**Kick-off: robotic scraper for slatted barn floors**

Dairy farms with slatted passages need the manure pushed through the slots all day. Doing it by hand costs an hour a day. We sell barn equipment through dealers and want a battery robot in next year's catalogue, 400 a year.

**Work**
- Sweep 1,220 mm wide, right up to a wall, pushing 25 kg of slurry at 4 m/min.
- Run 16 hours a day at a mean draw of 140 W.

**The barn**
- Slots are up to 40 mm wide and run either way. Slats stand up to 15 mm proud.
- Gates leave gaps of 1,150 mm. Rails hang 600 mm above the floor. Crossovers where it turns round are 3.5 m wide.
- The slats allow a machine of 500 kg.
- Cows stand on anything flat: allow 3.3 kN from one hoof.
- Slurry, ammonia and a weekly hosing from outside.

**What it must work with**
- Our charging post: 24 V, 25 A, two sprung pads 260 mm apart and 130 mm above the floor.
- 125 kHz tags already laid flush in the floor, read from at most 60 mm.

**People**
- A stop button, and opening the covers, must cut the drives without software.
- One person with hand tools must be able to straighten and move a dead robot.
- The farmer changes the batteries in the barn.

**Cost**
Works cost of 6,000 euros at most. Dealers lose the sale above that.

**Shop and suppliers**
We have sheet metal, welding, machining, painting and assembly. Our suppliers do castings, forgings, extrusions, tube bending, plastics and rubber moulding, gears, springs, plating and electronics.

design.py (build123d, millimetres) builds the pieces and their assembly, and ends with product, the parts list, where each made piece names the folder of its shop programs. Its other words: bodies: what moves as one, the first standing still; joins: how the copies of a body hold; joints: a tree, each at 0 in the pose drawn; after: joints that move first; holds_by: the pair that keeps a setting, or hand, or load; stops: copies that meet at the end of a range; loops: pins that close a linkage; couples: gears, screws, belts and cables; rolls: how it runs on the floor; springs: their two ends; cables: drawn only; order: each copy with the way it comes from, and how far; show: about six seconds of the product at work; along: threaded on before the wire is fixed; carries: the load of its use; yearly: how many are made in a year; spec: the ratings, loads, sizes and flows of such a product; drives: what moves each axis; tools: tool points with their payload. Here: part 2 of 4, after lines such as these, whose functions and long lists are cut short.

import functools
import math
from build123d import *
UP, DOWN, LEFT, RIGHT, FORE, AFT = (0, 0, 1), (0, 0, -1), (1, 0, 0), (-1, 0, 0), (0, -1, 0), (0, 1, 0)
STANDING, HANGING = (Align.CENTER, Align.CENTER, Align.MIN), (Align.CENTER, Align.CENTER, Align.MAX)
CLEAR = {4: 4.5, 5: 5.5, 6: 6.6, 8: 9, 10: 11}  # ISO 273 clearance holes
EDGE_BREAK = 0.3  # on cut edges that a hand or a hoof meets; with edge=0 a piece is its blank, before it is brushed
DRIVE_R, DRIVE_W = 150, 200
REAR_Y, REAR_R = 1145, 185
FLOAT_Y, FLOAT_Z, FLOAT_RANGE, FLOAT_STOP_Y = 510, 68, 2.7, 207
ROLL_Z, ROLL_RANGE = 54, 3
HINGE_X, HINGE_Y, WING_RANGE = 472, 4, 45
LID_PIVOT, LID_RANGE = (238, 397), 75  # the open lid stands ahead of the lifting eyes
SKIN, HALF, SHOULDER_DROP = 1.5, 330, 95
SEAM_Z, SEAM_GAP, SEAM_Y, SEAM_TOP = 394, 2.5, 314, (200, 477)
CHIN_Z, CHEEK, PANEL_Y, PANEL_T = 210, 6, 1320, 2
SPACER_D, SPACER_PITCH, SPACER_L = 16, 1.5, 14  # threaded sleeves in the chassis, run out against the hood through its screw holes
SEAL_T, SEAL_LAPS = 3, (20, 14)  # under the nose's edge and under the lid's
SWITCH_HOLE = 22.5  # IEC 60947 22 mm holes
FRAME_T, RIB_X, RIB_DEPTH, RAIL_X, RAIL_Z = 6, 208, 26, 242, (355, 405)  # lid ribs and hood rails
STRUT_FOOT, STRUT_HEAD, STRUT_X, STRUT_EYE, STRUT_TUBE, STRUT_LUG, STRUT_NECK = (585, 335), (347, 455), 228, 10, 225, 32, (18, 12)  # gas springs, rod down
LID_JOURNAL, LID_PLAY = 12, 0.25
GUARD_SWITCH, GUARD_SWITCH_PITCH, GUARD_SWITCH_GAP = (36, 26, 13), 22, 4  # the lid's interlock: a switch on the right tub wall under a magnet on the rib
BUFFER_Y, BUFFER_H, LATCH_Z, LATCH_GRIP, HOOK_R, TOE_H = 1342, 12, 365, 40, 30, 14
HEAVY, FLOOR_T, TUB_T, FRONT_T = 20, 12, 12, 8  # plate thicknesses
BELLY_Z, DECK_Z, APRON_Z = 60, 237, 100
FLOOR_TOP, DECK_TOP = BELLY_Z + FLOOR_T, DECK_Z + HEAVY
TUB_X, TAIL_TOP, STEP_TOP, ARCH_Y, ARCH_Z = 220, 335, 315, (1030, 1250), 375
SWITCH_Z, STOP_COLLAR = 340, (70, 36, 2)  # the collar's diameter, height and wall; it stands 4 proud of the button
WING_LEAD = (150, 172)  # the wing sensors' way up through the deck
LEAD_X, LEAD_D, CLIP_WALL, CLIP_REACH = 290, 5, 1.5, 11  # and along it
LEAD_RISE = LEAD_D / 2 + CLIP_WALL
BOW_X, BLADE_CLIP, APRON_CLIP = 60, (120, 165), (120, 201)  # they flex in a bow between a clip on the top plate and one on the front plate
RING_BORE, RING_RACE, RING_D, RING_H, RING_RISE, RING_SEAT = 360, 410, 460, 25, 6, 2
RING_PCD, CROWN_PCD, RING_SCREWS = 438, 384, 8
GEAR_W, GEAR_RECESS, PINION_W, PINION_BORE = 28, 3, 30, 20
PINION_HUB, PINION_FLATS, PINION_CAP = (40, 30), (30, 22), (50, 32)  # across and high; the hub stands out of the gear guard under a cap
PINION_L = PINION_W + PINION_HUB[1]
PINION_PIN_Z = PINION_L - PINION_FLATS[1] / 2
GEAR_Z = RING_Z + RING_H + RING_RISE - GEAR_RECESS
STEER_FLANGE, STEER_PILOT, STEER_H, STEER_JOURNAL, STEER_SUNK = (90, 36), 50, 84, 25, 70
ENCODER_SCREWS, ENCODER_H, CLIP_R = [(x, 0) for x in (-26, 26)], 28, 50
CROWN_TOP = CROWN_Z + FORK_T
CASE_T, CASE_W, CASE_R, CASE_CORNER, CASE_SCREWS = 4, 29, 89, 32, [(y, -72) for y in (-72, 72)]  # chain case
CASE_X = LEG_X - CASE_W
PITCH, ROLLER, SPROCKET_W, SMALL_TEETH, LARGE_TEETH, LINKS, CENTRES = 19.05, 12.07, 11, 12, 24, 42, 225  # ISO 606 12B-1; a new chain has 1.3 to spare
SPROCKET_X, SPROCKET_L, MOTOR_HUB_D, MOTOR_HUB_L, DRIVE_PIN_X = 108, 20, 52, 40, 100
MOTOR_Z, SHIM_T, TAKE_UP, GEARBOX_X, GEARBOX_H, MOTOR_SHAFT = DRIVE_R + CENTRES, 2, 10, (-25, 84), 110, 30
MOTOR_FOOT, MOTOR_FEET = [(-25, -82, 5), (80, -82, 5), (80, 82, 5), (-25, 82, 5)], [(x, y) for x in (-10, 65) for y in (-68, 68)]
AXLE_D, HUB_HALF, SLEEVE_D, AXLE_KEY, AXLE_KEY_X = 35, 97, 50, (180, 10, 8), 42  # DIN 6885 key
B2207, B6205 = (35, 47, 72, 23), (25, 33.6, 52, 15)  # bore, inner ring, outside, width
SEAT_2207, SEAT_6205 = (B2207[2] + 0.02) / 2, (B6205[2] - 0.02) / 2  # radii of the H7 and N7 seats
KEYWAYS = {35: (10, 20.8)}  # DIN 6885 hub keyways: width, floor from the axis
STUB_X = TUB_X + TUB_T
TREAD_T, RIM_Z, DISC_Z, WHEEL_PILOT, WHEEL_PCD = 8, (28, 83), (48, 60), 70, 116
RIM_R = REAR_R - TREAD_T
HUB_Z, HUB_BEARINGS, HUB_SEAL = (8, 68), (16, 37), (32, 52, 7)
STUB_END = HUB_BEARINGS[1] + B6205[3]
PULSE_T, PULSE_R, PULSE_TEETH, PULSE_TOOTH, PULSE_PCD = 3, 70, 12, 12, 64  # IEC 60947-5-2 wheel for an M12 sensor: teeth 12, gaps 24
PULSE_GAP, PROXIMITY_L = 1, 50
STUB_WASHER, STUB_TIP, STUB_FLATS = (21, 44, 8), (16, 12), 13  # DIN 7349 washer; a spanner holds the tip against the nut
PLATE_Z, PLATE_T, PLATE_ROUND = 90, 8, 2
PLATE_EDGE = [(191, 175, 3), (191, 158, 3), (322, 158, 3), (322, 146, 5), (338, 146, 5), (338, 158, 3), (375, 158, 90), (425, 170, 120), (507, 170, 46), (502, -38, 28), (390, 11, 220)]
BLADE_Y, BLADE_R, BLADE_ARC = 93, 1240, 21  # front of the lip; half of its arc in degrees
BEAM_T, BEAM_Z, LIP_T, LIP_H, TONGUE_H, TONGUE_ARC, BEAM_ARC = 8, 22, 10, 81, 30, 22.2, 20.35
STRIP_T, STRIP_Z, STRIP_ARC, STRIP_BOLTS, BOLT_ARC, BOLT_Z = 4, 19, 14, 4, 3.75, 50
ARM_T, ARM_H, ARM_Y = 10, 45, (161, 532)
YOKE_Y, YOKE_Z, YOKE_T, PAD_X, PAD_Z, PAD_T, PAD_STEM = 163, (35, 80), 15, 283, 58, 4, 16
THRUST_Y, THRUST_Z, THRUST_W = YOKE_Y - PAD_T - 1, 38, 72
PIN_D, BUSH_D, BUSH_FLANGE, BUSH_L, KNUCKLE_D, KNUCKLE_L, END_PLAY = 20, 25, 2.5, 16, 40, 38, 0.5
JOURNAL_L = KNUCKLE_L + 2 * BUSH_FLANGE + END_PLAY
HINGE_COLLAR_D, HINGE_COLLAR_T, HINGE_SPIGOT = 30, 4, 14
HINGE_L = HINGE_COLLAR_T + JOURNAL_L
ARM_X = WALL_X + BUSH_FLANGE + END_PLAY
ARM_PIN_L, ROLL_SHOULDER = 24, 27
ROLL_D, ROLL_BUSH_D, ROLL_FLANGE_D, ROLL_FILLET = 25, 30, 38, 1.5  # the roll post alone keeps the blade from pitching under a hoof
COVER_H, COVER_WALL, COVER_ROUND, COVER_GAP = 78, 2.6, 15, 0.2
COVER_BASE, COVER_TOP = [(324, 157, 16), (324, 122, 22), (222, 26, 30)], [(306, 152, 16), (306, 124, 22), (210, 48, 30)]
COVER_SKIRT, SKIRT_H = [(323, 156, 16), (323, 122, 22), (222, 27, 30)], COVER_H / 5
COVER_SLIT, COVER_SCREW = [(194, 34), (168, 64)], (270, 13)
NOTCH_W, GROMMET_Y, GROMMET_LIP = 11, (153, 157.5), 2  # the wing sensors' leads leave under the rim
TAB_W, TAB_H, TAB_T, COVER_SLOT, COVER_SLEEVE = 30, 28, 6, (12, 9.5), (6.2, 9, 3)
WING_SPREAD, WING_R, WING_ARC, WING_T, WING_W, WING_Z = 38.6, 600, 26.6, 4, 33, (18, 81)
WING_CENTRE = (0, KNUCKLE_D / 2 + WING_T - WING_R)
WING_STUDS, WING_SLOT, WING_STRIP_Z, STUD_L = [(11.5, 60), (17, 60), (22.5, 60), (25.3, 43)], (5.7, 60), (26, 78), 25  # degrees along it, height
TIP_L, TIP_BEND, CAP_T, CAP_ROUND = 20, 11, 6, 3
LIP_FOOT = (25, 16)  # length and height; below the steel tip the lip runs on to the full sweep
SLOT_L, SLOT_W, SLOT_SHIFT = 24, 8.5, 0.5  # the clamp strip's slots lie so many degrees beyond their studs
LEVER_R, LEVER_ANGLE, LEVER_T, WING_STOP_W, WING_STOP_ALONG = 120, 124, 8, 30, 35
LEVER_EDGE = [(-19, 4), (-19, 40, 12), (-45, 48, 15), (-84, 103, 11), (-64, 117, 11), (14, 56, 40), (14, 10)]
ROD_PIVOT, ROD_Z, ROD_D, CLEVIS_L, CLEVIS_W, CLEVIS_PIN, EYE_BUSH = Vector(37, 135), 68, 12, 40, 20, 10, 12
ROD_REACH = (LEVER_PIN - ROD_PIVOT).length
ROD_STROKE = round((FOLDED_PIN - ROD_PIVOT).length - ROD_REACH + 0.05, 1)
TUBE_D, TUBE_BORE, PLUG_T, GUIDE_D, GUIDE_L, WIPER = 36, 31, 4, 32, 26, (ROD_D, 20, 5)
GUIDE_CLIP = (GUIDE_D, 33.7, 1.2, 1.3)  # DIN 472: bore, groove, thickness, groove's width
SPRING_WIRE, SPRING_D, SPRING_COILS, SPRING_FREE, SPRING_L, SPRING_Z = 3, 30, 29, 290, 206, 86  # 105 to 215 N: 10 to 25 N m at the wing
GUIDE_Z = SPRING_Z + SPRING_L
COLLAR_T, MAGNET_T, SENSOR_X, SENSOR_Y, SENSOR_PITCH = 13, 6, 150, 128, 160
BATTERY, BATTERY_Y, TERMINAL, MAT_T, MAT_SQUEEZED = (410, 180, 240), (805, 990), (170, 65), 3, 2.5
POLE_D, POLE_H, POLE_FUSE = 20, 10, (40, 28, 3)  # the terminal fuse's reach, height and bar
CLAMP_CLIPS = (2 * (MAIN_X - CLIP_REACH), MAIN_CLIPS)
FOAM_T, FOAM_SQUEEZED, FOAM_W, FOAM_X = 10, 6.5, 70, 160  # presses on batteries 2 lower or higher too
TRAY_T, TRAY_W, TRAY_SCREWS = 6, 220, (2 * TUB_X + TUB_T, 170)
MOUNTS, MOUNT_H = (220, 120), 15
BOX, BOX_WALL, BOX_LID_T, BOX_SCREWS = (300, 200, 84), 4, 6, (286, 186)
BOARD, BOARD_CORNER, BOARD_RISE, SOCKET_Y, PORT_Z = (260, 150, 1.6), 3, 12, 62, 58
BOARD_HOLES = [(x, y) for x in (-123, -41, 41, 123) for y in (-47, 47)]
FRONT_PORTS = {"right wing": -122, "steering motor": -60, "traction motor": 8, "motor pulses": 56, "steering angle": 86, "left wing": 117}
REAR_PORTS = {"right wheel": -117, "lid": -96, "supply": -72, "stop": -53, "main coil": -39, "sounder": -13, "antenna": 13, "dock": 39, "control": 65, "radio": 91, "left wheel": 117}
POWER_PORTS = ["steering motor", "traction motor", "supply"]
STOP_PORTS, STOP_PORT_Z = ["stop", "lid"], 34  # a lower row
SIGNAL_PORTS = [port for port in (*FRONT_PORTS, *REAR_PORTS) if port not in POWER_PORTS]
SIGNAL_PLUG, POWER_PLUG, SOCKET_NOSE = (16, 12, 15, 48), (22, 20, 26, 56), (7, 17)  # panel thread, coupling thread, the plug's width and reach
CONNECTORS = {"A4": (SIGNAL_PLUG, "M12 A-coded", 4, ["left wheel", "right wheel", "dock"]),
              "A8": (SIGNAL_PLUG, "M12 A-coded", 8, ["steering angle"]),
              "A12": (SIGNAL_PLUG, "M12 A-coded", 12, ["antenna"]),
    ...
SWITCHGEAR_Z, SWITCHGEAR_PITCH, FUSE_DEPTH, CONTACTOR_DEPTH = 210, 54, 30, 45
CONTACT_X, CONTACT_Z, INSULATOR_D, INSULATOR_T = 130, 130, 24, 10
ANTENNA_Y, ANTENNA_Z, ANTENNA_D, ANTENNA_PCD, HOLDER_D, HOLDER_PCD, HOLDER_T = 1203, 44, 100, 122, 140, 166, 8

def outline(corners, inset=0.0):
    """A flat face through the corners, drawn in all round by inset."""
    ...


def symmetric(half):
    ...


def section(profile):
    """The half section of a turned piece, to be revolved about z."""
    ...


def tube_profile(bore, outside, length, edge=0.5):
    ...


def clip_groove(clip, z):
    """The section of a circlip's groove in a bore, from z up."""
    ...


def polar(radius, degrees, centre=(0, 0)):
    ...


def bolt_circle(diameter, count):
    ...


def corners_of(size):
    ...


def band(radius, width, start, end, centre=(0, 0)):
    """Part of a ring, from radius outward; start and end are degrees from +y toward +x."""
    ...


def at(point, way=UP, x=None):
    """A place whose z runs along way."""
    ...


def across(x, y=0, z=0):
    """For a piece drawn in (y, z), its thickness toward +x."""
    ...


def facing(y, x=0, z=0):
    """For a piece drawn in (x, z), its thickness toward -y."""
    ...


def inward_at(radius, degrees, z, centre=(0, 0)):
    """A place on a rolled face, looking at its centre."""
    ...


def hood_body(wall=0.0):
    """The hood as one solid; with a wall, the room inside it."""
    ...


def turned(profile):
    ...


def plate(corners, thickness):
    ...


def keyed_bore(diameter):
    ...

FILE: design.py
# ---------------------------------------------------------------- Rear wheels

WHEEL_PROFILE = [(WHEEL_PILOT / 2, DISC_Z[0], -1), (72, DISC_Z[0]), (74, DISC_Z[0] + 1), (RIM_R - 10, DISC_Z[0] + 1, 10), (RIM_R - 9, RIM_Z[0]),
                 (RIM_R, RIM_Z[0], -1), (RIM_R, RIM_Z[1], -1), (RIM_R - 7, RIM_Z[1]), (RIM_R - 10, DISC_Z[1] - 1, 14), (74, DISC_Z[1] - 1),
                 (72, DISC_Z[1]), (WHEEL_PILOT / 2, DISC_Z[1], -1)]
TYRE_PROFILE = [(RIM_R - 1, RIM_Z[0]), (REAR_R, RIM_Z[0], 4), (REAR_R, RIM_Z[1], 4), (RIM_R - 1, RIM_Z[1]), (RIM_R, RIM_Z[1] - 1), (RIM_R, RIM_Z[0] + 1)]
HUB_PROFILE = [(SEAT_6205, HUB_Z[0], -0.5), (39, HUB_Z[0], -0.5), (39, DISC_Z[0] - 12), (70, DISC_Z[0] - 12, -1), (70, DISC_Z[0], -1),
               (WHEEL_PILOT / 2 - 0.05, DISC_Z[0]), (WHEEL_PILOT / 2 - 0.05, HUB_Z[1], -1), (SEAT_6205, HUB_Z[1], -0.5), (SEAT_6205, HUB_BEARINGS[1]),
               (23, HUB_BEARINGS[1]), (23, HUB_BEARINGS[0] + B6205[3]), (SEAT_6205, HUB_BEARINGS[0] + B6205[3])]
STUB_THREAD, STUB_SEAT = (-47, 1 - TUB_T), B6205[0] / 2 - 0.01  # M20; it runs out inside the washer
STUB_PROFILE = [(0, STUB_THREAD[0] - STUB_TIP[1]), (STUB_TIP[0] / 2, STUB_THREAD[0] - STUB_TIP[1], -1), (STUB_TIP[0] / 2, STUB_THREAD[0]),
                (10, STUB_THREAD[0] + 2), (10, STUB_THREAD[1]), (STUB_SEAT, STUB_THREAD[1], -0.5), (STUB_SEAT, 0), (22, 0, -0.5), (22, 5, -0.5),
                (HUB_SEAL[0] / 2, 5), (HUB_SEAL[0] / 2, HUB_BEARINGS[0], -0.5), (B6205[0] / 2, HUB_BEARINGS[0]), (B6205[0] / 2, STUB_END - 0.5, -1),
                (4, STUB_END - 0.5), (4, STUB_END - 22), (0, STUB_END - 22)]
HUB_SPACER_PROFILE = tube_profile(B6205[0] + 0.2, 32, HUB_BEARINGS[1] - HUB_BEARINGS[0] - B6205[3], 0.3)


def make_rear_wheel():
    with BuildPart() as part:
        revolve(section(WHEEL_PROFILE), Axis.Z)
        with Locations(bolt_circle(WHEEL_PCD, 4)):
            Hole(CLEAR[10] / 2)
    return part.part


def make_rear_tyre():  # vulcanised onto the wheel
    return turned(TYRE_PROFILE)


def make_rear_hub():
    with BuildPart() as part:
        revolve(section(HUB_PROFILE), Axis.Z)
        with Locations(bolt_circle(WHEEL_PCD, 4)):
            Hole(10 / 2)
        with Locations([at((*p, HUB_Z[0]), DOWN) for p in bolt_circle(PULSE_PCD, 3)]):
            Hole(5 / 2, 12)
    return part.part


def make_stub_axle():
    with BuildPart() as part:
        revolve(section(STUB_PROFILE), Axis.Z)
        with Locations([(0, s * STUB_FLATS, STUB_THREAD[0] - 1) for s in (-1, 1)]):
            Box(STUB_TIP[0], STUB_FLATS, STUB_TIP[1], align=HANGING, mode=Mode.SUBTRACT)
    return part.part


def make_hub_spacer():
    return turned(HUB_SPACER_PROFILE)


def make_pulse_disc():  # 97 mm of travel a tooth; the traction motor's pulses fill in between
    with BuildPart() as part:
        with BuildSketch():
            Circle(PULSE_R - PULSE_TOOTH)
            with PolarLocations(PULSE_R - PULSE_TOOTH, PULSE_TEETH):
                RectangleRounded(4 * PULSE_TOOTH, PULSE_TOOTH, 2)
            Circle(B6205[2] / 2, mode=Mode.SUBTRACT)
            with Locations(bolt_circle(PULSE_PCD, 3)):
                Circle(CLEAR[5] / 2, mode=Mode.SUBTRACT)
        extrude(amount=PULSE_T)
    return part.part


# ---------------------------------------------------------------- Blade

BLADE_CENTRE = (0, BLADE_Y - BLADE_R)
STRIP_ANGLES = [(k - (STRIP_BOLTS - 1) / 2) * BOLT_ARC for k in range(STRIP_BOLTS)]
BOLT_ANGLES = [s * STRIP_ARC + a for s in (-1, 0, 1) for a in STRIP_ANGLES]
SENSOR_SCREWS = symmetric([(SENSOR_X + s * SENSOR_PITCH / 2, SENSOR_Y) for s in (-1, 1)])


def make_top_plate():
    with BuildPart() as part:
        extrude(outline(symmetric(PLATE_EDGE)), PLATE_T)
        fillet(part.edges().group_by(Axis.Z)[-1], PLATE_ROUND)
        with Locations(symmetric([(HINGE_X, HINGE_Y)])):
            Hole(HINGE_SPIGOT / 2)
        with Locations(SENSOR_SCREWS + symmetric([BLADE_CLIP])):
            Hole(5 / 2)
    return part.part


def make_blade_beam(edge=EDGE_BREAK):
    with BuildPart() as part:
        extrude(Pos(0, 0, BEAM_Z) * band(BLADE_R + LIP_T, BEAM_T, -BEAM_ARC, BEAM_ARC, BLADE_CENTRE), PLATE_Z - BEAM_Z)
        if edge:  # all but the welded top
            fillet(part.edges() - part.edges().group_by(Axis.Z)[-1], edge)
        with Locations([inward_at(BLADE_R, a, BOLT_Z, BLADE_CENTRE) for a in BOLT_ANGLES]):
            Hole(8 / 2, 30)
    return part.part


def make_blade_lip():
    with BuildPart() as part:
        extrude(band(BLADE_R, LIP_T, -BLADE_ARC, BLADE_ARC, BLADE_CENTRE), LIP_H)
        extrude(band(BLADE_R, LIP_T, -TONGUE_ARC, TONGUE_ARC, BLADE_CENTRE), TONGUE_H)  # seals under the hinges
        with Locations([inward_at(BLADE_R, a, BOLT_Z, BLADE_CENTRE) for a in BOLT_ANGLES]):
            Hole(10 / 2, 30)
    return part.part


def make_blade_strip():
    with BuildPart() as part:
        extrude(Pos(0, 0, STRIP_Z) * band(BLADE_R - STRIP_T, STRIP_T, 0.1 - STRIP_ARC / 2, STRIP_ARC / 2 - 0.1, BLADE_CENTRE), 2 * (BOLT_Z - STRIP_Z))
        with Locations([inward_at(BLADE_R, a, BOLT_Z, BLADE_CENTRE) for a in STRIP_ANGLES]):
            Hole(CLEAR[8] / 2, 30)
    return part.part


def make_rod_lug():  # on the back of the beam, for the cartridge's inner pin
    x, y, _ = ROD_PIVOT
    with BuildPart() as part:
        with BuildSketch():
            add(outline([(x - 12, BLADE_Y), (x + 16, BLADE_Y), (x + 16, y + 12, 12), (x - 12, y + 12, 12)]))
            with Locations(BLADE_CENTRE):
                Circle(BLADE_R + LIP_T + BEAM_T, mode=Mode.SUBTRACT)
            with Locations(ROD_PIVOT):
                Circle(EYE_BUSH / 2, mode=Mode.SUBTRACT)
        extrude(amount=LEVER_T)
    return part.part


def make_thrust_tab():  # bears on a slide pad of the yoke
    return plate(symmetric([(THRUST_W / 4, THRUST_Z, 6), (THRUST_W / 2, PLATE_Z)]), PLATE_T)


def make_blade_arm():
    with BuildPart() as part:
        with BuildSketch():
            with Locations((sum(ARM_Y) / 2, FLOAT_Z)):
                RectangleRounded(ARM_Y[1] - ARM_Y[0], ARM_H, 3)
            with Locations((FLOAT_Y, FLOAT_Z), (FLOAT_STOP_Y, FLOAT_Z)):
                Circle(10.5 / 2, mode=Mode.SUBTRACT)
        extrude(amount=ARM_T)
    return part.part


def make_yoke_bar():  # joins the arms; the blade rolls about its middle
    with BuildPart() as part:
        with BuildSketch():
            add(outline(symmetric([(ARM_X, YOKE_Z[0], -8), (ARM_X, YOKE_Z[1])])))
            with Locations((0, ROLL_Z)):
                Circle(KNUCKLE_D / 2 + 11)
                Circle(KNUCKLE_D / 2 + 0.1, mode=Mode.SUBTRACT)
            with Locations(symmetric([(PAD_X, PAD_Z)])):
                Circle(PAD_STEM / 2, mode=Mode.SUBTRACT)
        extrude(amount=YOKE_T)
    return part.part


def bush_profile(bore, outside, length, flange, flange_t, mouth=0.5):
    """A flanged bush: z = 0 is the flange's seat, the shank points to -z."""
    return [(bore / 2, -length), (outside / 2, -length, -0.5), (outside / 2, 0), (flange / 2, 0), (flange / 2, flange_t, -0.3), (bore / 2, flange_t, -mouth)]


BUSH_PRESS = 0.1  # acetal in steel; each bush is also shut in by its neighbour or a circlip
PIN_R, ROLL_R = (d / 2 - 0.1 for d in (PIN_D, ROLL_D))  # 0.2 of running play in the bushes
PIVOT_BORE, ROD_BORE = PIN_D + BUSH_PRESS, ROD_D + 0.4  # the bushes as turned: the press, water and warmth close their bores
KNUCKLE_PROFILE = tube_profile(BUSH_D, KNUCKLE_D, KNUCKLE_L)
PIVOT_BUSH_PROFILE = bush_profile(PIVOT_BORE, BUSH_D + BUSH_PRESS, BUSH_L, 34, BUSH_FLANGE)
ROLL_KNUCKLE_PROFILE = tube_profile(ROLL_BUSH_D, KNUCKLE_D, KNUCKLE_L)
ROLL_BUSH_PROFILE = bush_profile(ROLL_D + BUSH_PRESS, ROLL_BUSH_D + BUSH_PRESS, BUSH_L, ROLL_FLANGE_D, BUSH_FLANGE, ROLL_FILLET)
HINGE_PIN_PROFILE = [(5.1, -HINGE_L, -0.5), (PIN_R, -HINGE_L, -0.5), (PIN_R, -HINGE_COLLAR_T, -0.5), (HINGE_COLLAR_D / 2, -HINGE_COLLAR_T), (HINGE_COLLAR_D / 2, 0),
                     (HINGE_SPIGOT / 2 - 0.05, 0), (HINGE_SPIGOT / 2 - 0.05, PLATE_T - 0.5, -0.5), (5.1, PLATE_T - 0.5, -0.5)]
NUT_FLATS = 30
ROLL_END = ROLL_SHOULDER + JOURNAL_L
ROLL_POST_PROFILE = [(0, 0), (17, 0), (17, ROLL_SHOULDER, -0.5), (ROLL_R, ROLL_SHOULDER, ROLL_FILLET), (ROLL_R, ROLL_END, -0.5), (4, ROLL_END), (4, ROLL_END - 22), (0, ROLL_END - 22)]
ARM_PIN_PROFILE = tube_profile(10.2, 2 * PIN_R, ARM_PIN_L)
SLIDE_PAD_PROFILE = [(4, -YOKE_T), ((PAD_STEM + BUSH_PRESS) / 2, -YOKE_T, -0.5), ((PAD_STEM + BUSH_PRESS) / 2, 0), (18, 0), (18, PAD_T, -1), (4, PAD_T)]
ROD_L, ROD_THREADS = round(ROD_REACH - CLEVIS_L - SPRING_Z, 1), (33, 16)  # M10 ends
ROD_PROFILE = [(0, -ROD_THREADS[0]), (5, -ROD_THREADS[0], -1), (5, 0), (ROD_D / 2, 0, -0.5), (ROD_D / 2, ROD_L, -0.5), (5, ROD_L), (5, ROD_L + ROD_THREADS[1], -1), (0, ROD_L + ROD_THREADS[1])]
COLLAR_L, PISTON_R = SPRING_L - ROD_STROKE, TUBE_BORE / 2 - 0.25
COLLAR_PROFILE = [(5.1, -COLLAR_T), (PISTON_R, -COLLAR_T, -0.5), (PISTON_R, 0), (11, 0), (11, COLLAR_L, -2), (6.25, COLLAR_L), (6.25, 0), (5.1, 0)]
ROD_BUSH_PROFILE = [(ROD_BORE / 2, 0, -0.5), ((GUIDE_D + BUSH_PRESS) / 2, 0, -0.5), ((GUIDE_D + BUSH_PRESS) / 2, GUIDE_L, -0.3),
                    (WIPER[1] / 2, GUIDE_L, -0.5), (WIPER[1] / 2, GUIDE_L - WIPER[2]), (ROD_BORE / 2, GUIDE_L - WIPER[2])]
PLUG_PROFILE = [(0, -ROD_THREADS[1]), (5, -ROD_THREADS[1], -1), (5, 0), (TUBE_D / 2, 0, -0.5), (TUBE_D / 2, PLUG_T), (PISTON_R, PLUG_T), (PISTON_R, 2 * PLUG_T, -0.5), (0, 2 * PLUG_T)]
TUBE_Z = (CLEVIS_L + PLUG_T, GUIDE_Z + GUIDE_L + 5)
TUBE_PROFILE = [(TUBE_BORE / 2, TUBE_Z[0]), (TUBE_D / 2, TUBE_Z[0], -0.5), (TUBE_D / 2, TUBE_Z[1], -0.5), (GUIDE_D / 2, TUBE_Z[1], -0.5), (GUIDE_D / 2, GUIDE_Z - 1), (TUBE_BORE / 2, GUIDE_Z - 3)]
TUBE_GROOVE = GUIDE_Z + GUIDE_L + GUIDE_CLIP[2] - GUIDE_CLIP[3]


def make_knuckle():
    return turned(KNUCKLE_PROFILE)


def make_pivot_bush():
    return turned(PIVOT_BUSH_PROFILE)


def make_rod_bush():
    return turned(ROD_BUSH_PROFILE)


def make_hinge_pin():  # its collar has a 3 mm fillet weld all round under the top plate: 50 MPa in a stall on the wing's tip, and 95 in the pin
    return turned(HINGE_PIN_PROFILE)


def make_hinge_nut():  # it carries the wing, and its screw clamps the top plate on the pin's collar
    with BuildPart() as part:
        with BuildSketch():
            Circle(NUT_FLATS / 2 + 2)
            Rectangle(2 * NUT_FLATS, NUT_FLATS, mode=Mode.INTERSECT)
        extrude(amount=PLATE_T)
        Hole(10 / 2)
    return part.part


def make_roll_post():
    return turned(ROLL_POST_PROFILE)


def make_roll_knuckle():
    return turned(ROLL_KNUCKLE_PROFILE)


def make_roll_bush():  # its mouth clears the fillet of the post
    return turned(ROLL_BUSH_PROFILE)


def make_arm_pin():
    return turned(ARM_PIN_PROFILE)


def make_slide_pad():  # takes the blade's push into the yoke
    return turned(SLIDE_PAD_PROFILE)


def make_spring_rod():
    return turned(ROD_PROFILE)


def make_spring_collar():  # runs in the tube, seats the spring, and stops the folded wing on the rod bush
    return turned(COLLAR_PROFILE)


def make_spring_tube():
    with BuildPart() as part:
        revolve(section(TUBE_PROFILE), Axis.Z)
        revolve(clip_groove(GUIDE_CLIP, TUBE_GROOVE), Axis.Z, mode=Mode.SUBTRACT)
    return part.part


def make_tube_plug():
    return turned(PLUG_PROFILE)


def cover_body(wall=0.0):
    with BuildPart() as part:
        loft([Pos(0, 0, z) * outline(symmetric(half), wall) for z, half in ((0, COVER_BASE), (SKIRT_H, COVER_SKIRT), (COVER_H, COVER_TOP))], ruled=True)
        split(bisect_by=Plane.XY.offset(COVER_H - wall), keep=Keep.BOTTOM)
        fillet(part.edges().group_by(Axis.Z)[-1], COVER_ROUND - wall)
    return part.part


COVER_LEAN = math.degrees(math.atan2(COVER_BASE[0][1] - COVER_TOP[0][1], COVER_H))
COVER_BACK = Pos(0, COVER_BASE[0][1] - COVER_WALL, 0) * Rot(COVER_LEAN, 0, 0)  # inside of its rear wall


def notch(width):
    """The arch over a lead that lies on the top plate."""
    with BuildSketch() as sketch:
        SlotCenterPoint((0, 0), (0, LEAD_RISE), width)
        split(bisect_by=Plane.XZ, keep=Keep.BOTTOM)
    return sketch.face()


def make_blade_cover():
    with BuildPart() as part:
        add(cover_body())
        add(cover_body(COVER_WALL), mode=Mode.SUBTRACT)
        split(bisect_by=Plane.XY.offset(COVER_GAP))
        with BuildSketch(Plane.XZ):
            for side in (1, -1):
                low, high = (Vector(side * x, z) for x, z in COVER_SLIT)
                SlotCenterPoint((low + high) / 2, high, 4)
        extrude(amount=-70, mode=Mode.SUBTRACT)
        with BuildSketch(Plane(facing(GROMMET_Y[1]))):
            with Locations(symmetric([COVER_SCREW])):  # they hold it down on the grommets and let it expand
                SlotOverall(*COVER_SLOT)
            with Locations(symmetric([(WING_LEAD[0], 0)])):  # open to the rim, so that it drops over the finished leads
                add(notch(NOTCH_W))
        extrude(amount=GROMMET_Y[1] - GROMMET_Y[0], mode=Mode.SUBTRACT)
    return part.part


def make_cover_tab():
    with BuildPart() as part:
        extrude(outline(symmetric([(TAB_W / 2, 0.55), (TAB_W / 2, TAB_H, 6)])), TAB_T)
        with Locations((0, COVER_SCREW[1])):
            Hole(6 / 2)
    return part.part


# ---------------------------------------------------------------- Wings

WING_INSIDE = WING_R - WING_T
WING_TIP = Pos(*polar(WING_R, 90 - WING_ARC, WING_CENTRE)) * Rot(0, 0, -WING_ARC)


def make_wing_plate(edge=EDGE_BREAK):
    t = WING_T
    with BuildPart() as part:
        with BuildSketch():
            add(band(WING_INSIDE, t, 0, WING_ARC, WING_CENTRE))
            add(WING_TIP * outline([(0, 0), (TIP_L, 0, TIP_BEND + t), (TIP_L, -WING_W), (TIP_L - t, -WING_W), (TIP_L - t, -t, TIP_BEND), (0, -t)]))
        extrude(amount=WING_Z[1] - WING_Z[0])
        if edge:  # all but the welded root
            fillet(part.edges() - part.edges().group_by(Axis.X)[0], edge)
    return part.part


def make_left_wing_cap():
    with BuildPart() as part:
        with BuildSketch() as sketch:
            add(band(WING_R - WING_W, WING_W, 0, WING_ARC, WING_CENTRE))
            add(WING_TIP * outline([(0, 0), (TIP_L, 0, TIP_BEND + WING_T), (TIP_L, -WING_W, CAP_ROUND + 1), (0, -WING_W)]))
            Circle(KNUCKLE_D / 2 + 5)
            fillet(sketch.vertices().filter_by_position(Axis.X, 1, KNUCKLE_D).filter_by(lambda v: abs(v.Y) > 1), CAP_ROUND + 1)
        extrude(amount=CAP_T)
        fillet(part.edges().group_by(Axis.Z)[-1], CAP_ROUND)
        Hole(KNUCKLE_D / 2 + 0.1)
    return part.part


def make_wing_lever():
    with BuildPart() as part:
        with BuildSketch():
            add(outline(LEVER_EDGE))
            Circle(KNUCKLE_D / 2 + 0.1, mode=Mode.SUBTRACT)
            with Locations(polar(LEVER_R, LEVER_ANGLE)):
                Circle(EYE_BUSH / 2, mode=Mode.SUBTRACT)
        extrude(amount=LEVER_T)
    return part.part


def make_wing_stop():  # the spread wing's lever bears on it, with 1600 N when the robot stalls on the wing's tip
    low = ROD_Z - LEVER_T
    return plate([(0, PLATE_Z), (0, low, 2), (WING_STOP_W / 2, low, 4), (WING_STOP_W, PLATE_Z)], LEVER_T)


def make_left_wing_lip():
    r = WING_INSIDE - LIP_T
    with BuildPart() as part:
        extrude(band(r, LIP_T, 2.5, WING_ARC, WING_CENTRE), WING_Z[1] - 3)
        extrude(band(r, LIP_T, 0, WING_ARC, WING_CENTRE), TONGUE_H)
        extrude(WING_TIP * outline([(0, -WING_T), (LIP_FOOT[0], -WING_T), (LIP_FOOT[0], -WING_T - LIP_T), (0, -WING_T - LIP_T)]), LIP_FOOT[1])
        with Locations([inward_at(r, a, z, WING_CENTRE) for a, z in WING_STUDS]):
            Hole(10 / 2, 20)
    return part.part

def make_left_wing_strip():
    r, (low, high) = WING_INSIDE - LIP_T - STRIP_T, WING_STRIP_Z
    with BuildPart() as part:
        extrude(Pos(0, 0, low) * band(r, STRIP_T, 2.8, WING_ARC, WING_CENTRE), high - low)
        for places, length in ((WING_STUDS[-1:], 13), ([WING_SLOT, *((a + SLOT_SHIFT, z) for a, z in WING_STUDS[:-1])], SLOT_L)):
            with BuildSketch(*(Plane(inward_at(r, a, z, WING_CENTRE)) for a, z in places)):
                SlotOverall(length, SLOT_W, rotation=90)
            extrude(amount=10, both=True, mode=Mode.SUBTRACT)
    return part.part


def mirrored(left):
    with BuildPart() as part:
        add(left)
        mirror(about=Plane.XZ, mode=Mode.REPLACE)
    return part.part


def make_right_wing_cap():
    return mirrored(make_left_wing_cap())


def make_right_wing_lip():
    return mirrored(make_left_wing_lip())


def make_right_wing_strip():
    return mirrored(make_left_wing_strip())


# ---------------------------------------------------------------- Electrics

def make_battery_mat():  # under the batteries
    return plate([(*p, 8) for p in corners_of((BATTERY[0] - 10, TRAY_W))], MAT_T)


def make_battery_pad():  # closed-cell foam under each end of the clamp
    return plate([(*p, 8) for p in corners_of((FOAM_W, TRAY_W))], FOAM_T)


def make_battery_clamp():  # lifts out between the hood's rails, with the unplugged control box on it
    with BuildPart() as part:
        with BuildSketch():
            RectangleRounded(2 * STUB_X + 8, TRAY_W, 8)
            with Locations(corners_of(TRAY_SCREWS)):
                Circle(CLEAR[6] / 2, mode=Mode.SUBTRACT)
            for size, d in ((MOUNTS, 6), (CLAMP_CLIPS, 5)):
                with Locations(corners_of(size)):
                    Circle(d / 2, mode=Mode.SUBTRACT)
        extrude(amount=TRAY_T)
    return part.part


def make_controller_board():
    with BuildPart() as part:
        with BuildSketch():
            RectangleRounded(*BOARD[:2], BOARD_CORNER)
            with Locations(BOARD_HOLES):
                Circle(4.3 / 2, mode=Mode.SUBTRACT)
        extrude(amount=BOARD[2])
    return part.part


HOLDER_DEPTH = ANTENNA_Z - FLOOR_TOP - 0.5
HOLDER_PROFILE = [(0, HOLDER_DEPTH - 5), (HOLDER_D / 2, HOLDER_DEPTH - 5, -5), (HOLDER_D / 2, 0), (HOLDER_PCD / 2 + 10, 0), (HOLDER_PCD / 2 + 10, HOLDER_T, -0.5),
                  (ANTENNA_D / 2 + 0.5, HOLDER_T, -1), (ANTENNA_D / 2 + 0.5, HOLDER_DEPTH), (0, HOLDER_DEPTH)]
INSULATOR_PROFILE = bush_profile(10.2, INSULATOR_D, TUB_T / 2 - 0.5, 56, INSULATOR_T)
CONTACT_STEM, CONTACT_THREAD, LUG_RISE = 60, 31, 10.4  # M10; the cable lug lies between two nuts
CONTACT_PROFILE = [(0, -CONTACT_STEM), (5, -CONTACT_STEM, -1), (5, 0), (19, 0), (19, 10, -3), (0, 10)]


def make_antenna_holder():  # keeps the coil 20 mm clear of steel
    with BuildPart() as part:
        revolve(section(HOLDER_PROFILE), Axis.Z)
        with Locations((0, 0, HOLDER_T)):
            with Locations(bolt_circle(HOLDER_PCD, 4)):
                Hole(CLEAR[6] / 2)
            with Locations(bolt_circle(ANTENNA_PCD, 3)):
                Hole(5 / 2, 15)
    return part.part


def make_insulator():
    return turned(INSULATOR_PROFILE)


def make_charge_contact():
    return turned(CONTACT_PROFILE)


# ---------------------------------------------------------------- Bought parts

def hexagon(flats):
    return outline([polar(flats / math.sqrt(3), 60 * k) for k in range(6)])


@functools.cache
def make_cap_screw(d, length):  # ISO 4762
    head, key = {4: (7, 3), 5: (8.5, 4), 6: (10, 5), 8: (13, 6), 10: (16, 8)}[d]
    with BuildPart() as part:
        revolve(section([(0, -length), (d / 2, -length, -0.5), (d / 2, 0), (head / 2, 0), (head / 2, d, -d / 12), (0, d)]), Axis.Z)
        extrude(Pos(0, 0, d) * hexagon(key), -0.55 * d, mode=Mode.SUBTRACT)
    return part.part


@functools.cache
def make_button_screw(d, length):  # ISO 7380
    head, key = {4: (7.6, 2.5), 5: (9.5, 3), 6: (10.5, 4), 8: (14, 5), 10: (17.5, 6)}[d]
    with BuildPart() as part:
        with BuildSketch(Plane.XZ):
            with BuildLine():
                Polyline((0.2 * head, 0.55 * d), (0, 0.55 * d), (0, -length), (d / 2 - 0.6, -length), (d / 2, 0.6 - length), (d / 2, 0), (head / 2, 0), (head / 2, 0.08 * d))
                ThreePointArc((head / 2, 0.08 * d), (0.45 * head, 0.22 * d), (0.2 * head, 0.55 * d))
            make_face()
        revolve(axis=Axis.Z)
        extrude(Pos(0, 0, 0.55 * d) * hexagon(key), -0.33 * d, mode=Mode.SUBTRACT)
    return part.part


def make_sunk_screw(d, length):  # ISO 10642
    with BuildPart() as part:
        revolve(section([(0, -length), (d / 2, -length, -1), (d / 2, -0.62 * d), (1.12 * d, 0), (0, 0)]), Axis.Z)
        extrude(hexagon(0.6 * d), -0.44 * d, mode=Mode.SUBTRACT)
    return part.part


@functools.cache
def make_hex_bolt(d, length):  # ISO 4017
    flats, high = {6: (10, 4), 8: (13, 5.3), 10: (16, 6.4)}[d]
    with BuildPart() as part:
        extrude(hexagon(flats), high)
        Cylinder(d / 2, length, align=HANGING)
    return part.part


@functools.cache
def make_nut(d, flats, high, collar=0):  # with a collar: ISO 7040
    with BuildPart() as part:
        extrude(hexagon(flats), high)
        Cylinder(0.44 * flats, high + collar, align=STANDING)
        Hole(d / 2)
    return part.part


@functools.cache
def make_ring(bore, outside, width):  # washers, seals, magnets, bearing rings, coil springs
    return turned(tube_profile(bore, outside, width, 0))


def ball_track(size, depth):
    """The section in which a bearing's balls reach into its inner ring."""
    _, inner, _, width = size
    return section([(inner / 2 - depth, width / 3 - depth), (inner / 2 + 1, width / 3 - depth), (inner / 2 + 1, 2 * width / 3 + depth), (inner / 2 - depth, 2 * width / 3 + depth)])


def make_inner_race(size, tracked=False):
    with BuildPart() as part:
        add(make_ring(size[0], size[1], size[3]))
        if tracked:
            revolve(ball_track(size, 2), Axis.Z, mode=Mode.SUBTRACT)
    return part.part


def make_outer_race(size, tracked=False):
    _, inner, outside, width = size
    with BuildPart() as part:
        revolve(section([(inner / 2 + 0.1, 0.5), (outside / 2 - 5, 0.5), (outside / 2 - 5, 0), (outside / 2, 0, -0.5), (outside / 2, width, -0.5),
                         (outside / 2 - 5, width), (outside / 2 - 5, width - 0.5), (inner / 2 + 0.1, width - 0.5)]), Axis.Z)
        if tracked:
            revolve(ball_track(size, 1.95), Axis.Z)
    return part.part


def make_end_cap(diameter):
    return turned([(0, 5), (diameter / 2 - 3, 5), (diameter / 2 - 3, 0), (diameter / 2, 0, -0.5), (diameter / 2, 7), (0, 7)])


def make_key(length, width, high):  # DIN 6885 A
    with BuildPart() as part:
        with BuildSketch():
            SlotOverall(length, width)
        extrude(amount=high)
    return part.part


def make_stud():  # ISO 13918
    return turned([(0, 0), (4, 0), (4, STUD_L, -0.6), (0, STUD_L)])


def make_slewing_outer():
    race = RING_RACE / 2
    with BuildPart() as part:
        revolve(section([(race + 0.5, 0), (RING_D / 2, 0, -0.5), (RING_D / 2, RING_H, -0.5), (race + 0.5, RING_H),
                         (race + 0.5, 19.05), (race + 4.05, 19.05), (race + 4.05, 10.95), (race + 0.5, 10.95)]), Axis.Z)
        with Locations((0, 0, RING_H)), Locations(bolt_circle(RING_PCD, RING_SCREWS)):
            CounterBoreHole(CLEAR[8] / 2, 7, 9)
    return part.part


def make_slewing_inner():
    race, top = RING_RACE / 2 - 0.05, RING_H + RING_RISE
    with BuildPart() as part:
        revolve(section([(RING_BORE / 2, RING_RISE, -0.5), (race, RING_RISE), (race, 11), (race + 4.05, 11), (race + 4.05, 19), (race, 19),
                         (race, top, -1), (RING_BORE / 2, top, -0.5)]), Axis.Z)
        with Locations(bolt_circle(CROWN_PCD, RING_SCREWS)):
            Hole(8 / 2)
    return part.part


def make_steering_motor():  # z = 0 is its flange
    with BuildPart() as part:
        Box(110, 76, STEER_H, align=HANGING)
        fillet(part.edges().filter_by(Axis.Z), 8)
        Cylinder(STEER_PILOT / 2, 4, align=STANDING)
        with Locations(at((-55, 0, -48), RIGHT)):
            Cylinder(32, 125, align=STANDING)
        Hole(STEER_JOURNAL / 2 + 0.05)
        with Locations(corners_of(STEER_FLANGE)):
            Hole(6 / 2, 14)
        with Locations((0, 0, -STEER_H)), Locations(ENCODER_SCREWS):
            Hole(4 / 2, 10)
    return part.part


def key_place(seat, z, key):
    return at((KEYWAYS[seat][1] - 0.3 - key[2], 0, z), LEFT, UP)


def make_steering_shaft():  # cross-drilled above, an M8 centre hole below
    shoulder, seat = GEAR_Z - DECK_Z, PINION_BORE / 2 - 0.025
    with BuildPart() as part:
        revolve(section([(0, 14 - STEER_SUNK), (4, 14 - STEER_SUNK), (4, -STEER_SUNK), (STEER_JOURNAL / 2, -STEER_SUNK), (STEER_JOURNAL / 2, shoulder),
                         (seat, shoulder), (seat, shoulder + PINION_L, -1), (0, shoulder + PINION_L)]), Axis.Z)
        with Locations(across(0, 0, shoulder + PINION_PIN_Z)):
            Hole(CLEVIS_PIN / 2)
    return part.part


def make_traction_motor():  # z = 0 is its foot, on the steering axis
    (x0, x1), shaft = GEARBOX_X, MOTOR_Z - CROWN_TOP - SHIM_T
    with BuildPart() as part:
        extrude(Plane.YZ.offset(x0) * outline(symmetric([(55, 0), (55, GEARBOX_H, 36)])), x1 - x0)
        extrude(outline(MOTOR_FOOT), 10)
        with Locations(at((x0, 0, 50), RIGHT)):
            Cylinder(44, 12, align=STANDING)
            Cylinder(40, 148, align=STANDING)
        with Locations((-100, 0, 80)):
            Box(44, 36, 16, align=STANDING)  # terminal box
        with Locations(MOTOR_FEET):
            Hole(CLEAR[8] / 2)
        with Locations(at((x1, 0, shaft), LEFT)):
            Hole(17.55, 50)
    return part.part


def make_traction_shaft():  # z = 0 is the gearbox's face
    end, seat = SPROCKET_X + SPROCKET_L - GEARBOX_X[1], MOTOR_SHAFT / 2 - 0.025
    with BuildPart() as part:
        revolve(section([(0, -49.9), (17.5, -49.9), (17.5, end - MOTOR_HUB_L), (seat, end - MOTOR_HUB_L), (seat, end, -1), (0, end)]), Axis.Z)
        with Locations(at((0, 0, DRIVE_PIN_X - GEARBOX_X[1]), LEFT)):
            Hole(CLEVIS_PIN / 2)
    return part.part


def make_drive_pin():  # about its middle; pushed out either way, it frees the wheel from the worm
    r, clip = CLEVIS_PIN / 2 - 0.02, MOTOR_HUB_D / 2 + 0.1
    half = [(r, clip), (4, clip), (4, clip + 1.05), (r, clip + 1.05), (r, clip + 3.9, -0.5), (0, clip + 3.9)]
    return turned(half + [(c[0], -c[1], *c[2:]) for c in half[::-1]])


def pitch_radius(teeth):
    return PITCH / 2 / math.sin(math.pi / teeth)


def sprocket(teeth, bore, hub, length):  # a roller seat lies on +x
    r = pitch_radius(teeth)
    with BuildPart() as part:
        with BuildSketch(Plane.XY.offset(SPROCKET_L - SPROCKET_W)):
            Circle(r + 4)
            with PolarLocations(r, teeth):
                Circle(ROLLER / 2 + 0.1, mode=Mode.SUBTRACT)
                Polygon((-2.5, -5.6), (8, -10.3), (8, 10.3), (-2.5, 5.6), align=None, mode=Mode.SUBTRACT)
        extrude(amount=SPROCKET_W)
        with Locations((0, 0, SPROCKET_L)):
            Cylinder(hub / 2, length, align=HANGING)
        extrude(bore, length, both=True, mode=Mode.SUBTRACT)
    return part.part


def make_wheel_sprocket():
    return sprocket(LARGE_TEETH, keyed_bore(AXLE_D), 80, SPROCKET_L)


def make_motor_sprocket():
    with BuildPart() as part:
        add(sprocket(SMALL_TEETH, Face(Wire.make_circle(MOTOR_SHAFT / 2)), MOTOR_HUB_D, MOTOR_HUB_L))
        with Locations(at((0, 0, DRIVE_PIN_X - SPROCKET_X), LEFT)):
            Hole(CLEVIS_PIN / 2)
    return part.part


def make_chain():  # about the axle; the motor's sprocket lies on +x
    large, small = pitch_radius(LARGE_TEETH), pitch_radius(SMALL_TEETH)
    wrap = [Vector(polar(large, 180 - k * 360 / LARGE_TEETH)) for k in range(LARGE_TEETH // 4 + 2)]
    top = [Vector(polar(small, k * 360 / SMALL_TEETH, (CENTRES, 0))) for k in (3, 2, 1, 0)]
    free = LINKS // 2 + 2 - len(wrap) - len(top)
    side = wrap + [wrap[-1] + (top[0] - wrap[-1]) * (k / free) for k in range(1, free)] + top
    pins = side + [Vector(p.X, -p.Y) for p in side[-2:0:-1]]
    with BuildPart() as part:
        for first, out in ((0, 5.85), (1, 7.65)):  # inner and outer link plates
            with BuildSketch(Plane.XY.offset(out), Plane.XY.offset(-out - 1.8)):
                for a, b in list(zip(pins, pins[1:] + pins[:1]))[first::2]:
                    SlotCenterPoint((a + b) / 2, b, 16 - first)
            extrude(amount=1.8)
        with Locations(pins):
            Cylinder(ROLLER / 2, 11.7)
            Cylinder(2.86, 22)
    return part.part


def make_drive_tyre():
    half = DRIVE_W / 2
    with BuildPart() as part:
        revolve(section([(85, -half + 8), (100, -half, 20), (DRIVE_R, -half, 28), (DRIVE_R, half, 28), (100, half, 20), (85, half - 8)]), Axis.Z)
        for side in (1, -1):  # staggered tread
            with BuildSketch(Plane.XY.offset(side * 8)):
                with PolarLocations(DRIVE_R, 20, 9 + side * 4.5):
                    Rectangle(16, 12)
            extrude(amount=side * half, mode=Mode.SUBTRACT)
    return part.part


def make_drive_rim():
    half = [(AXLE_D / 2, HUB_HALF, -1), (29, HUB_HALF), (29, 4), (81, 4), (81, DRIVE_W / 2 - 6), (89, HUB_HALF - 0.2), (89, DRIVE_W / 2 - 5.8), (85, DRIVE_W / 2 - 8)]
    with BuildPart() as part:
        revolve(section(half + [(c[0], -c[1], *c[2:]) for c in half[::-1]]), Axis.Z)
        extrude(keyed_bore(AXLE_D), HUB_HALF, both=True, mode=Mode.SUBTRACT)
    return part.part


def make_v_ring():
    r, width = SLEEVE_D / 2, CASE_X - CASE_T - HUB_HALF
    return turned([(r, 0), (r + 5, 0), (r + 5, 2.5), (r + 2, 3), (r + 6, width), (r + 4.5, width), (r, 3.5)])


def make_angle_sensor():  # z = 0 is its flange; its pilot centres it in the gearbox's bore, 2 off the magnet
    with BuildPart() as part:
        revolve(section([(0, -ENCODER_H), (19, -ENCODER_H, 2), (19, -4), (32, -4), (32, 0), (STEER_JOURNAL / 2, 0), (STEER_JOURNAL / 2, 3, -0.5), (0, 3)]), Axis.Z)
        with Locations(ENCODER_SCREWS):
            Hole(CLEAR[4] / 2)
    return part.part


def make_magnet_screw():
    with BuildPart() as part:
        extrude(hexagon(13), 9)
        Cylinder(4, 10, align=HANGING)
    return part.part


def make_cable_clip():  # about its screw
    with BuildPart() as part:
        extrude(Plane.YZ * outline([(-7, 0), (10, 0), (10, 9, 3), (32, 9, 3), (32, 0), (33.5, 0), (33.5, 10.5, 4.5), (8.5, 10.5, 4.5), (8.5, 2), (-7, 2)]), 7, both=True)
        Hole(CLEAR[5] / 2)
    return part.part


def make_lead_clip(lead):  # about its screw
    with BuildPart() as part:
        with BuildSketch(Plane.XZ):
            add(outline([(-6, 0), (CLIP_REACH, 0), (CLIP_REACH, 2), (-6, 2)]))
            with Locations((CLIP_REACH, lead / 2 + CLIP_WALL)):
                Circle(lead / 2 + CLIP_WALL)
                Circle(lead / 2, mode=Mode.SUBTRACT)
        extrude(amount=6, both=True)
        Hole(CLEAR[5] / 2)
    return part.part


def make_grommet():  # it opens along a slit to go round the lead; drawn shut
    neck = GROMMET_Y[1] - GROMMET_Y[0]
    with BuildPart() as part:
        extrude(notch(NOTCH_W), neck)
        for z in (-GROMMET_LIP, neck):
            extrude(Pos(0, 0, z) * notch(NOTCH_W + 2 * GROMMET_LIP), GROMMET_LIP)
        with Locations((0, LEAD_RISE)):
            Hole(LEAD_D / 2)
    return part.part


def make_hood_spacer():  # z = 0 is the face that bears on the hood
    with BuildPart() as part:
        revolve(Pos(0, 0, -SPACER_L) * section(tube_profile(6, SPACER_D, SPACER_L)), Axis.Z)
        Box(12, 1.6, 2, align=HANGING, mode=Mode.SUBTRACT)
    return part.part


def make_proximity_sensor():  # z = 0 is its sensing face
    return turned([(0, 0), (6, 0, -0.5), (6, 45), (4, 45), (4, PROXIMITY_L), (0, PROXIMITY_L)])


def make_clevis():  # DIN 71752 G10 x 20, about its pin; the rod leaves along -x
    with BuildPart() as part:
        extrude(outline([(-26, -10), (12, -10, 6), (12, 10, 6), (-26, 10)]), CLEVIS_W / 2, both=True)
        with Locations(at((-CLEVIS_L, 0, 0), RIGHT)):
            Cylinder(9, 14, align=HANGING)
            Hole(10 / 2, 21)
        Box(40, 20, 10, mode=Mode.SUBTRACT)
        Hole(CLEVIS_PIN / 2)
    return part.part


def make_clevis_pin(grip):  # about the middle of its grip
    r, half = CLEVIS_PIN / 2 - 0.04, grip / 2  # h11
    return turned([(0, -half - 4), (r, -half - 4, -0.5), (r, -half - 1.15), (4, -half - 1.15), (4, -half - 0.1), (r, -half - 0.1), (r, half), (7, half), (7, half + 2, -0.5), (0, half + 2)])


def make_e_clip():  # DIN 6799 8
    with BuildPart() as part:
        with BuildSketch():
            Circle(8)
            Circle(4, mode=Mode.SUBTRACT)
            Rectangle(10, 7, align=(Align.MIN, Align.CENTER), mode=Mode.SUBTRACT)
        extrude(amount=1)
    return part.part


def make_circlip(clip):  # DIN 472
    bore, groove, thickness, _ = clip
    with BuildPart() as part:
        extrude(band(0.44 * bore, groove / 2 - 0.44 * bore, 15, 345), thickness)
    return part.part


def make_wing_sensor():
    with BuildPart() as part:
        Box(SENSOR_PITCH + 14, 20, 4, align=STANDING)
        Box(SENSOR_PITCH - 16, 20, 18, align=STANDING)
        with GridLocations(SENSOR_PITCH, 0, 2, 1):
            Hole(CLEAR[5] / 2)
    return part.part


PLUS_POLE = Pos(-TERMINAL[0], TERMINAL[1], BATTERY[2] + POLE_H)


def make_battery():
    with BuildPart() as part:
        Box(*BATTERY, align=STANDING)
        fillet(part.edges().filter_by(Axis.Z), 8)
        top = BATTERY[2] - 10
        with BuildSketch(Plane.YZ):  # a strap handle hangs flat on each end
            add(outline(symmetric([(60, top), (60, top - 80, 25)])))
            add(outline(symmetric([(40, top + 1), (40, top - 60, 15)])), mode=Mode.SUBTRACT)
        extrude(amount=BATTERY[0] / 2 + 3, both=True)
        with Locations([(x, y, BATTERY[2]) for x, y in symmetric([TERMINAL])]):
            Cylinder(POLE_D / 2, POLE_H, align=STANDING)
        with Locations(PLUS_POLE):
            Hole(8 / 2, 12)
    return part.part


def make_pole_fuse():  # a bar on the pole carries the cube fuse, and the lead's lug on an insulated stud
    reach, high, bar = POLE_FUSE
    with BuildPart() as part:
        with BuildSketch():
            SlotCenterPoint((reach / 2, 0), (reach, 0), POLE_D)
        extrude(amount=bar)
        Hole(CLEAR[8] / 2)
        with Locations((reach, 0)):
            Box(22, 22, high - POLE_H, align=STANDING)
            Cylinder(POLE_D / 2, high, align=STANDING)
    return part.part


def make_pinion_cap():  # snapped into the gear guard, clear of the hub; z = 0 is the guard's top
    r, high, wall, barb = PINION_CAP[0] / 2 - 0.1, PINION_CAP[1], 1.5, 0.7
    return turned([(0, high - wall), (r - wall, high - wall, 3), (r - wall, -SKIN - 1), (r - 0.3, -SKIN - 1), (r + barb, -SKIN), (r, -SKIN), (r, 0),
                   (r + 3, 0), (r + 3, 2), (r, 2), (r, high, 3 + wall), (0, high)])


def make_bolt_cap():  # over an M8 head
    with BuildPart() as part:
        revolve(section([(0, 0), (POLE_D / 2 + 2, 0), (POLE_D / 2 + 2, 9, 3), (0, 9)]), Axis.Z)
        extrude(hexagon(12.6), 6, mode=Mode.SUBTRACT)
    return part.part


def make_rubber_mount(high, stud):  # M6 stud below, M6 hole above
    return turned([(0, -stud), (3, -stud), (3, 0), (10, 0), (10, high), (3, high), (3, high - 8), (0, high - 8)])


def make_lid_buffer():
    return turned([(0, -12), (3, -12), (3, 0), (10, 0), (9, BUFFER_H, 2), (0, BUFFER_H)])


PORTS = {port: at((x, side * BOX[1] / 2, STOP_PORT_Z if port in STOP_PORTS else PORT_Z), (0, side, 0), UP)
         for side, ports in ((-1, FRONT_PORTS), (1, REAR_PORTS)) for port, x in ports.items()}


def make_control_box():
    with BuildPart() as part:
        shape = [(*p, 8) for p in corners_of(BOX)]
        extrude(outline(shape), BOX[2])
        extrude(Pos(0, 0, BOX_WALL) * outline(shape, BOX_WALL), BOX[2], mode=Mode.SUBTRACT)
        for places, high in ((corners_of(BOX_SCREWS), BOX[2]), (BOARD_HOLES, BOARD_RISE)):
            with Locations([(*p, high) for p in places]):
                Cylinder(5.5, high - 1, align=HANGING)
                Hole(4 / 2, 9)
        with Locations(corners_of(MOUNTS)):
            Hole(CLEAR[6] / 2)
        for ports, size in ((SIGNAL_PORTS, SIGNAL_PLUG), (POWER_PORTS, POWER_PLUG)):
            with Locations([PORTS[port] for port in ports]):
                Hole(size[0] / 2 + 0.1, BOX_WALL)
    return part.part


def make_box_lid():
    with BuildPart() as part:
        extrude(outline([(*p, 8) for p in corners_of(BOX)]), BOX_LID_T)
        Box(BOX[0] - 30, BOX[1] - 30, BOX_LID_T, mode=Mode.SUBTRACT)
        with Locations(corners_of(BOX_SCREWS)):
            Hole(CLEAR[4] / 2)
    return part.part


def contacts(code):
    (_, coupling, _, _), _, poles, _ = CONNECTORS[code]
    return [(*polar(0.3 * coupling, 7 * list(CONNECTORS).index(code) + 360 * k / poles), SOCKET_NOSE[1]) for k in range(poles)]


def make_socket(code):  # fitted from inside; z = 0 is the wall's outer face
    (panel, coupling, _, _), (neck, nose) = CONNECTORS[code][0], SOCKET_NOSE
    with BuildPart() as part:
        revolve(section([(0, -BOX_WALL - 5), (panel / 2 + 2.5, -BOX_WALL - 5), (panel / 2 + 2.5, -BOX_WALL), (panel / 2, -BOX_WALL), (panel / 2, neck),
                         (coupling / 2, neck), (coupling / 2, nose, -0.5), (0, nose)]), Axis.Z)
        with Locations(contacts(code)):
            Hole(coupling / 20, 6)
    return part.part


def make_plug(code):  # as it sits on its socket
    (_, coupling, width, reach), (neck, nose) = CONNECTORS[code][0], SOCKET_NOSE
    with BuildPart() as part:
        revolve(section([(0, nose), (coupling / 2, nose), (coupling / 2, neck + 2), (width / 2, neck + 2, -0.5), (width / 2, reach - 14), (width / 2 - 3, reach), (0, reach)]), Axis.Z)
        with Locations(contacts(code)):
            Cylinder(coupling / 24, 5, align=HANGING)
    return part.part


def make_boot(grip, length, lead):  # a rubber sleeve, moulded 6% under its terminal, with a neck for the lead
    r, room = 0.94 * grip / 2, length + 2
    return turned([(r, 0), (r + 3, 0), (r + 3, room + 2), (lead / 2 + 1.5, room + 6), (lead / 2, room + 6), (lead / 2, room), (r, room)])


def make_eye_bolt():  # DIN 580 M12
    with BuildPart() as part:
        revolve(section([(0, -20.5), (6, -20.5, -1), (6, 0), (15, 0), (15, 4), (9, 10), (0, 10)]), Axis.Z)
        with Locations(at((0, 0, 27.5), LEFT)):
            Torus(21, 6)
    return part.part


def make_seam_seal():  # glued under the nose's edge; the lid closes on its lip
    below, above = SEAL_LAPS
    slope = (SEAM_TOP[1] - SEAM_Z) / (SEAM_Y - SEAM_TOP[0])
    seam = [SEAM_TOP, (SEAM_Y + 20, SEAM_Z - 20 * slope)]
    with BuildPart() as part:
        add(hood_body(SKIN))
        extrude(Plane.YZ * outline([(y, z - below) for y, z in seam] + [(y, z + above) for y, z in seam[::-1]]), HALF - 15, both=True, mode=Mode.INTERSECT)
        add(hood_body(SKIN + SEAL_T), mode=Mode.SUBTRACT)
    return part.part


def switchgear(depth):
    """A block on a two-hole foot, drawn in (x, y), with two M6 terminal studs on top."""
    with BuildPart() as part:
        Box(SWITCHGEAR_PITCH + 14, 30, 3, align=STANDING)
        Box(40, 70, depth, align=STANDING)
        with Locations([at((s * 11, 35, depth - 12), AFT) for s in (-1, 1)]):
            Cylinder(3, 12, align=STANDING)
        with GridLocations(SWITCHGEAR_PITCH, 0, 2, 1):
            Hole(CLEAR[5] / 2)
    return part.part


def make_contactor():
    return switchgear(CONTACTOR_DEPTH)


def make_charge_diode():  # the tail plate is its heat sink
    return switchgear(FUSE_DEPTH)


def make_fuse_holder():
    return switchgear(FUSE_DEPTH)


def make_tag_reader():  # z = 0 is its flange
    depth = FLOOR_TOP + HOLDER_T - ANTENNA_Z
    with BuildPart() as part:
        revolve(section([(0, -depth), (ANTENNA_D / 2, -depth, 3), (ANTENNA_D / 2, 0), (ANTENNA_PCD / 2 + 8, 0), (ANTENNA_PCD / 2 + 8, 5), (0, 5)]), Axis.Z)
        with Locations(bolt_circle(ANTENNA_PCD, 3)):
            Hole(CLEAR[5] / 2)
    return part.part


def make_stop_button():  # z = 0 is the panel's face
    return turned([(0, -45), (10, -45), (10, -20), (11, -20), (11, 0), (15, 0), (15, 10), (9, 10), (9, 18), (20, 18), (20, 30, 8), (0, 30)])


def make_stop_collar():  # two cheeks take a rail or a hoof; the hand comes in between them
    d, high, wall = STOP_COLLAR
    with BuildPart() as part:
        revolve(section([(SWITCH_HOLE / 2, 0), (d / 2, 0, 2 * wall), (d / 2, high), (d / 2 - wall, high), (d / 2 - wall, wall, wall), (SWITCH_HOLE / 2, wall)]), Axis.Z)
        extrude(section(symmetric([(20, high / 2, 6), (26, high)])), d, both=True, mode=Mode.SUBTRACT)
    return part.part


def make_isolator():
    with BuildPart() as part:
        revolve(section([(0, -40), (10.5, -40), (10.5, -20), (11, -20), (11, 0), (24, 0), (24, 14, 3), (0, 14)]), Axis.Z)
        Box(44, 10, 30, align=STANDING)
    return part.part


def make_sounder():
    return turned([(0, -40), (10, -40), (10, -20), (11, -20), (11, 0), (15, 0), (15, 14, 5), (0, 14)])


def make_radio():
    return turned([(0, -20), (11, -20), (11, 0), (25, 0), (25, 22, 10), (0, 22)])


def guard_switch(depth):
    with BuildPart() as part:
        with BuildSketch():
            RectangleRounded(*GUARD_SWITCH[:2], 2)
            with GridLocations(GUARD_SWITCH_PITCH, 0, 2, 1):
                Circle(CLEAR[4] / 2, mode=Mode.SUBTRACT)
        extrude(amount=depth)
    return part.part


def make_lid_switch():  # with the spacer that keeps it off the steel
    return guard_switch(GUARD_SWITCH[2] + TUB_X - RIB_X)


def make_lid_magnet():
    return guard_switch(GUARD_SWITCH[2])


def make_latch_body():
    return turned([(5.05, 4 - LATCH_GRIP - PANEL_T), (11, 4 - LATCH_GRIP - PANEL_T), (11, 0), (14, 0), (14, 14, -1.5), (10.2, 14), (10.2, 4), (5.05, 4)])


def make_latch_knob():  # a triangle, sunk in the body: only its key turns it
    reach = LATCH_GRIP + PANEL_T
    with BuildPart() as part:
        revolve(section([(0, -reach), (8, -reach), (8, 3.9 - reach), (5, 3.9 - reach), (5, 4.1), (10, 4.1), (10, 6), (0, 6)]), Axis.Z)
        extrude(Pos(0, 0, 6) * outline([(*polar(6, 90 + 120 * k), 1) for k in range(3)]), 7)
        with Locations((0, 0, -reach)):
            Box(8, 8, 4, align=HANGING)
    return part.part


def make_latch_tongue():
    with BuildPart() as part:
        with BuildSketch():
            Circle(10)
            add(band(HOOK_R, 10, 168, 235))
            SlotCenterPoint(polar(HOOK_R / 2 + 2, 215), polar(HOOK_R + 4, 215), 13)
            Rectangle(8, 8, mode=Mode.SUBTRACT)
        extrude(amount=-4)
    return part.part


def strut_length(lid_angle):
    head = Vector(LID_PIVOT) + (Vector(STRUT_HEAD) - Vector(LID_PIVOT)).rotate(Axis.Z, lid_angle)
    return (head - Vector(STRUT_FOOT)).length


STRUT_STROKE = strut_length(LID_RANGE) - strut_length(0)


def strut_half(profile, eye_z):
    with BuildPart() as part:
        revolve(section(profile), Axis.Z)
        with Locations(at((0, 0, eye_z), LEFT)):
            Cylinder(10, STRUT_EYE)
            Hole(LID_JOURNAL / 2, STRUT_EYE)
    return part.part
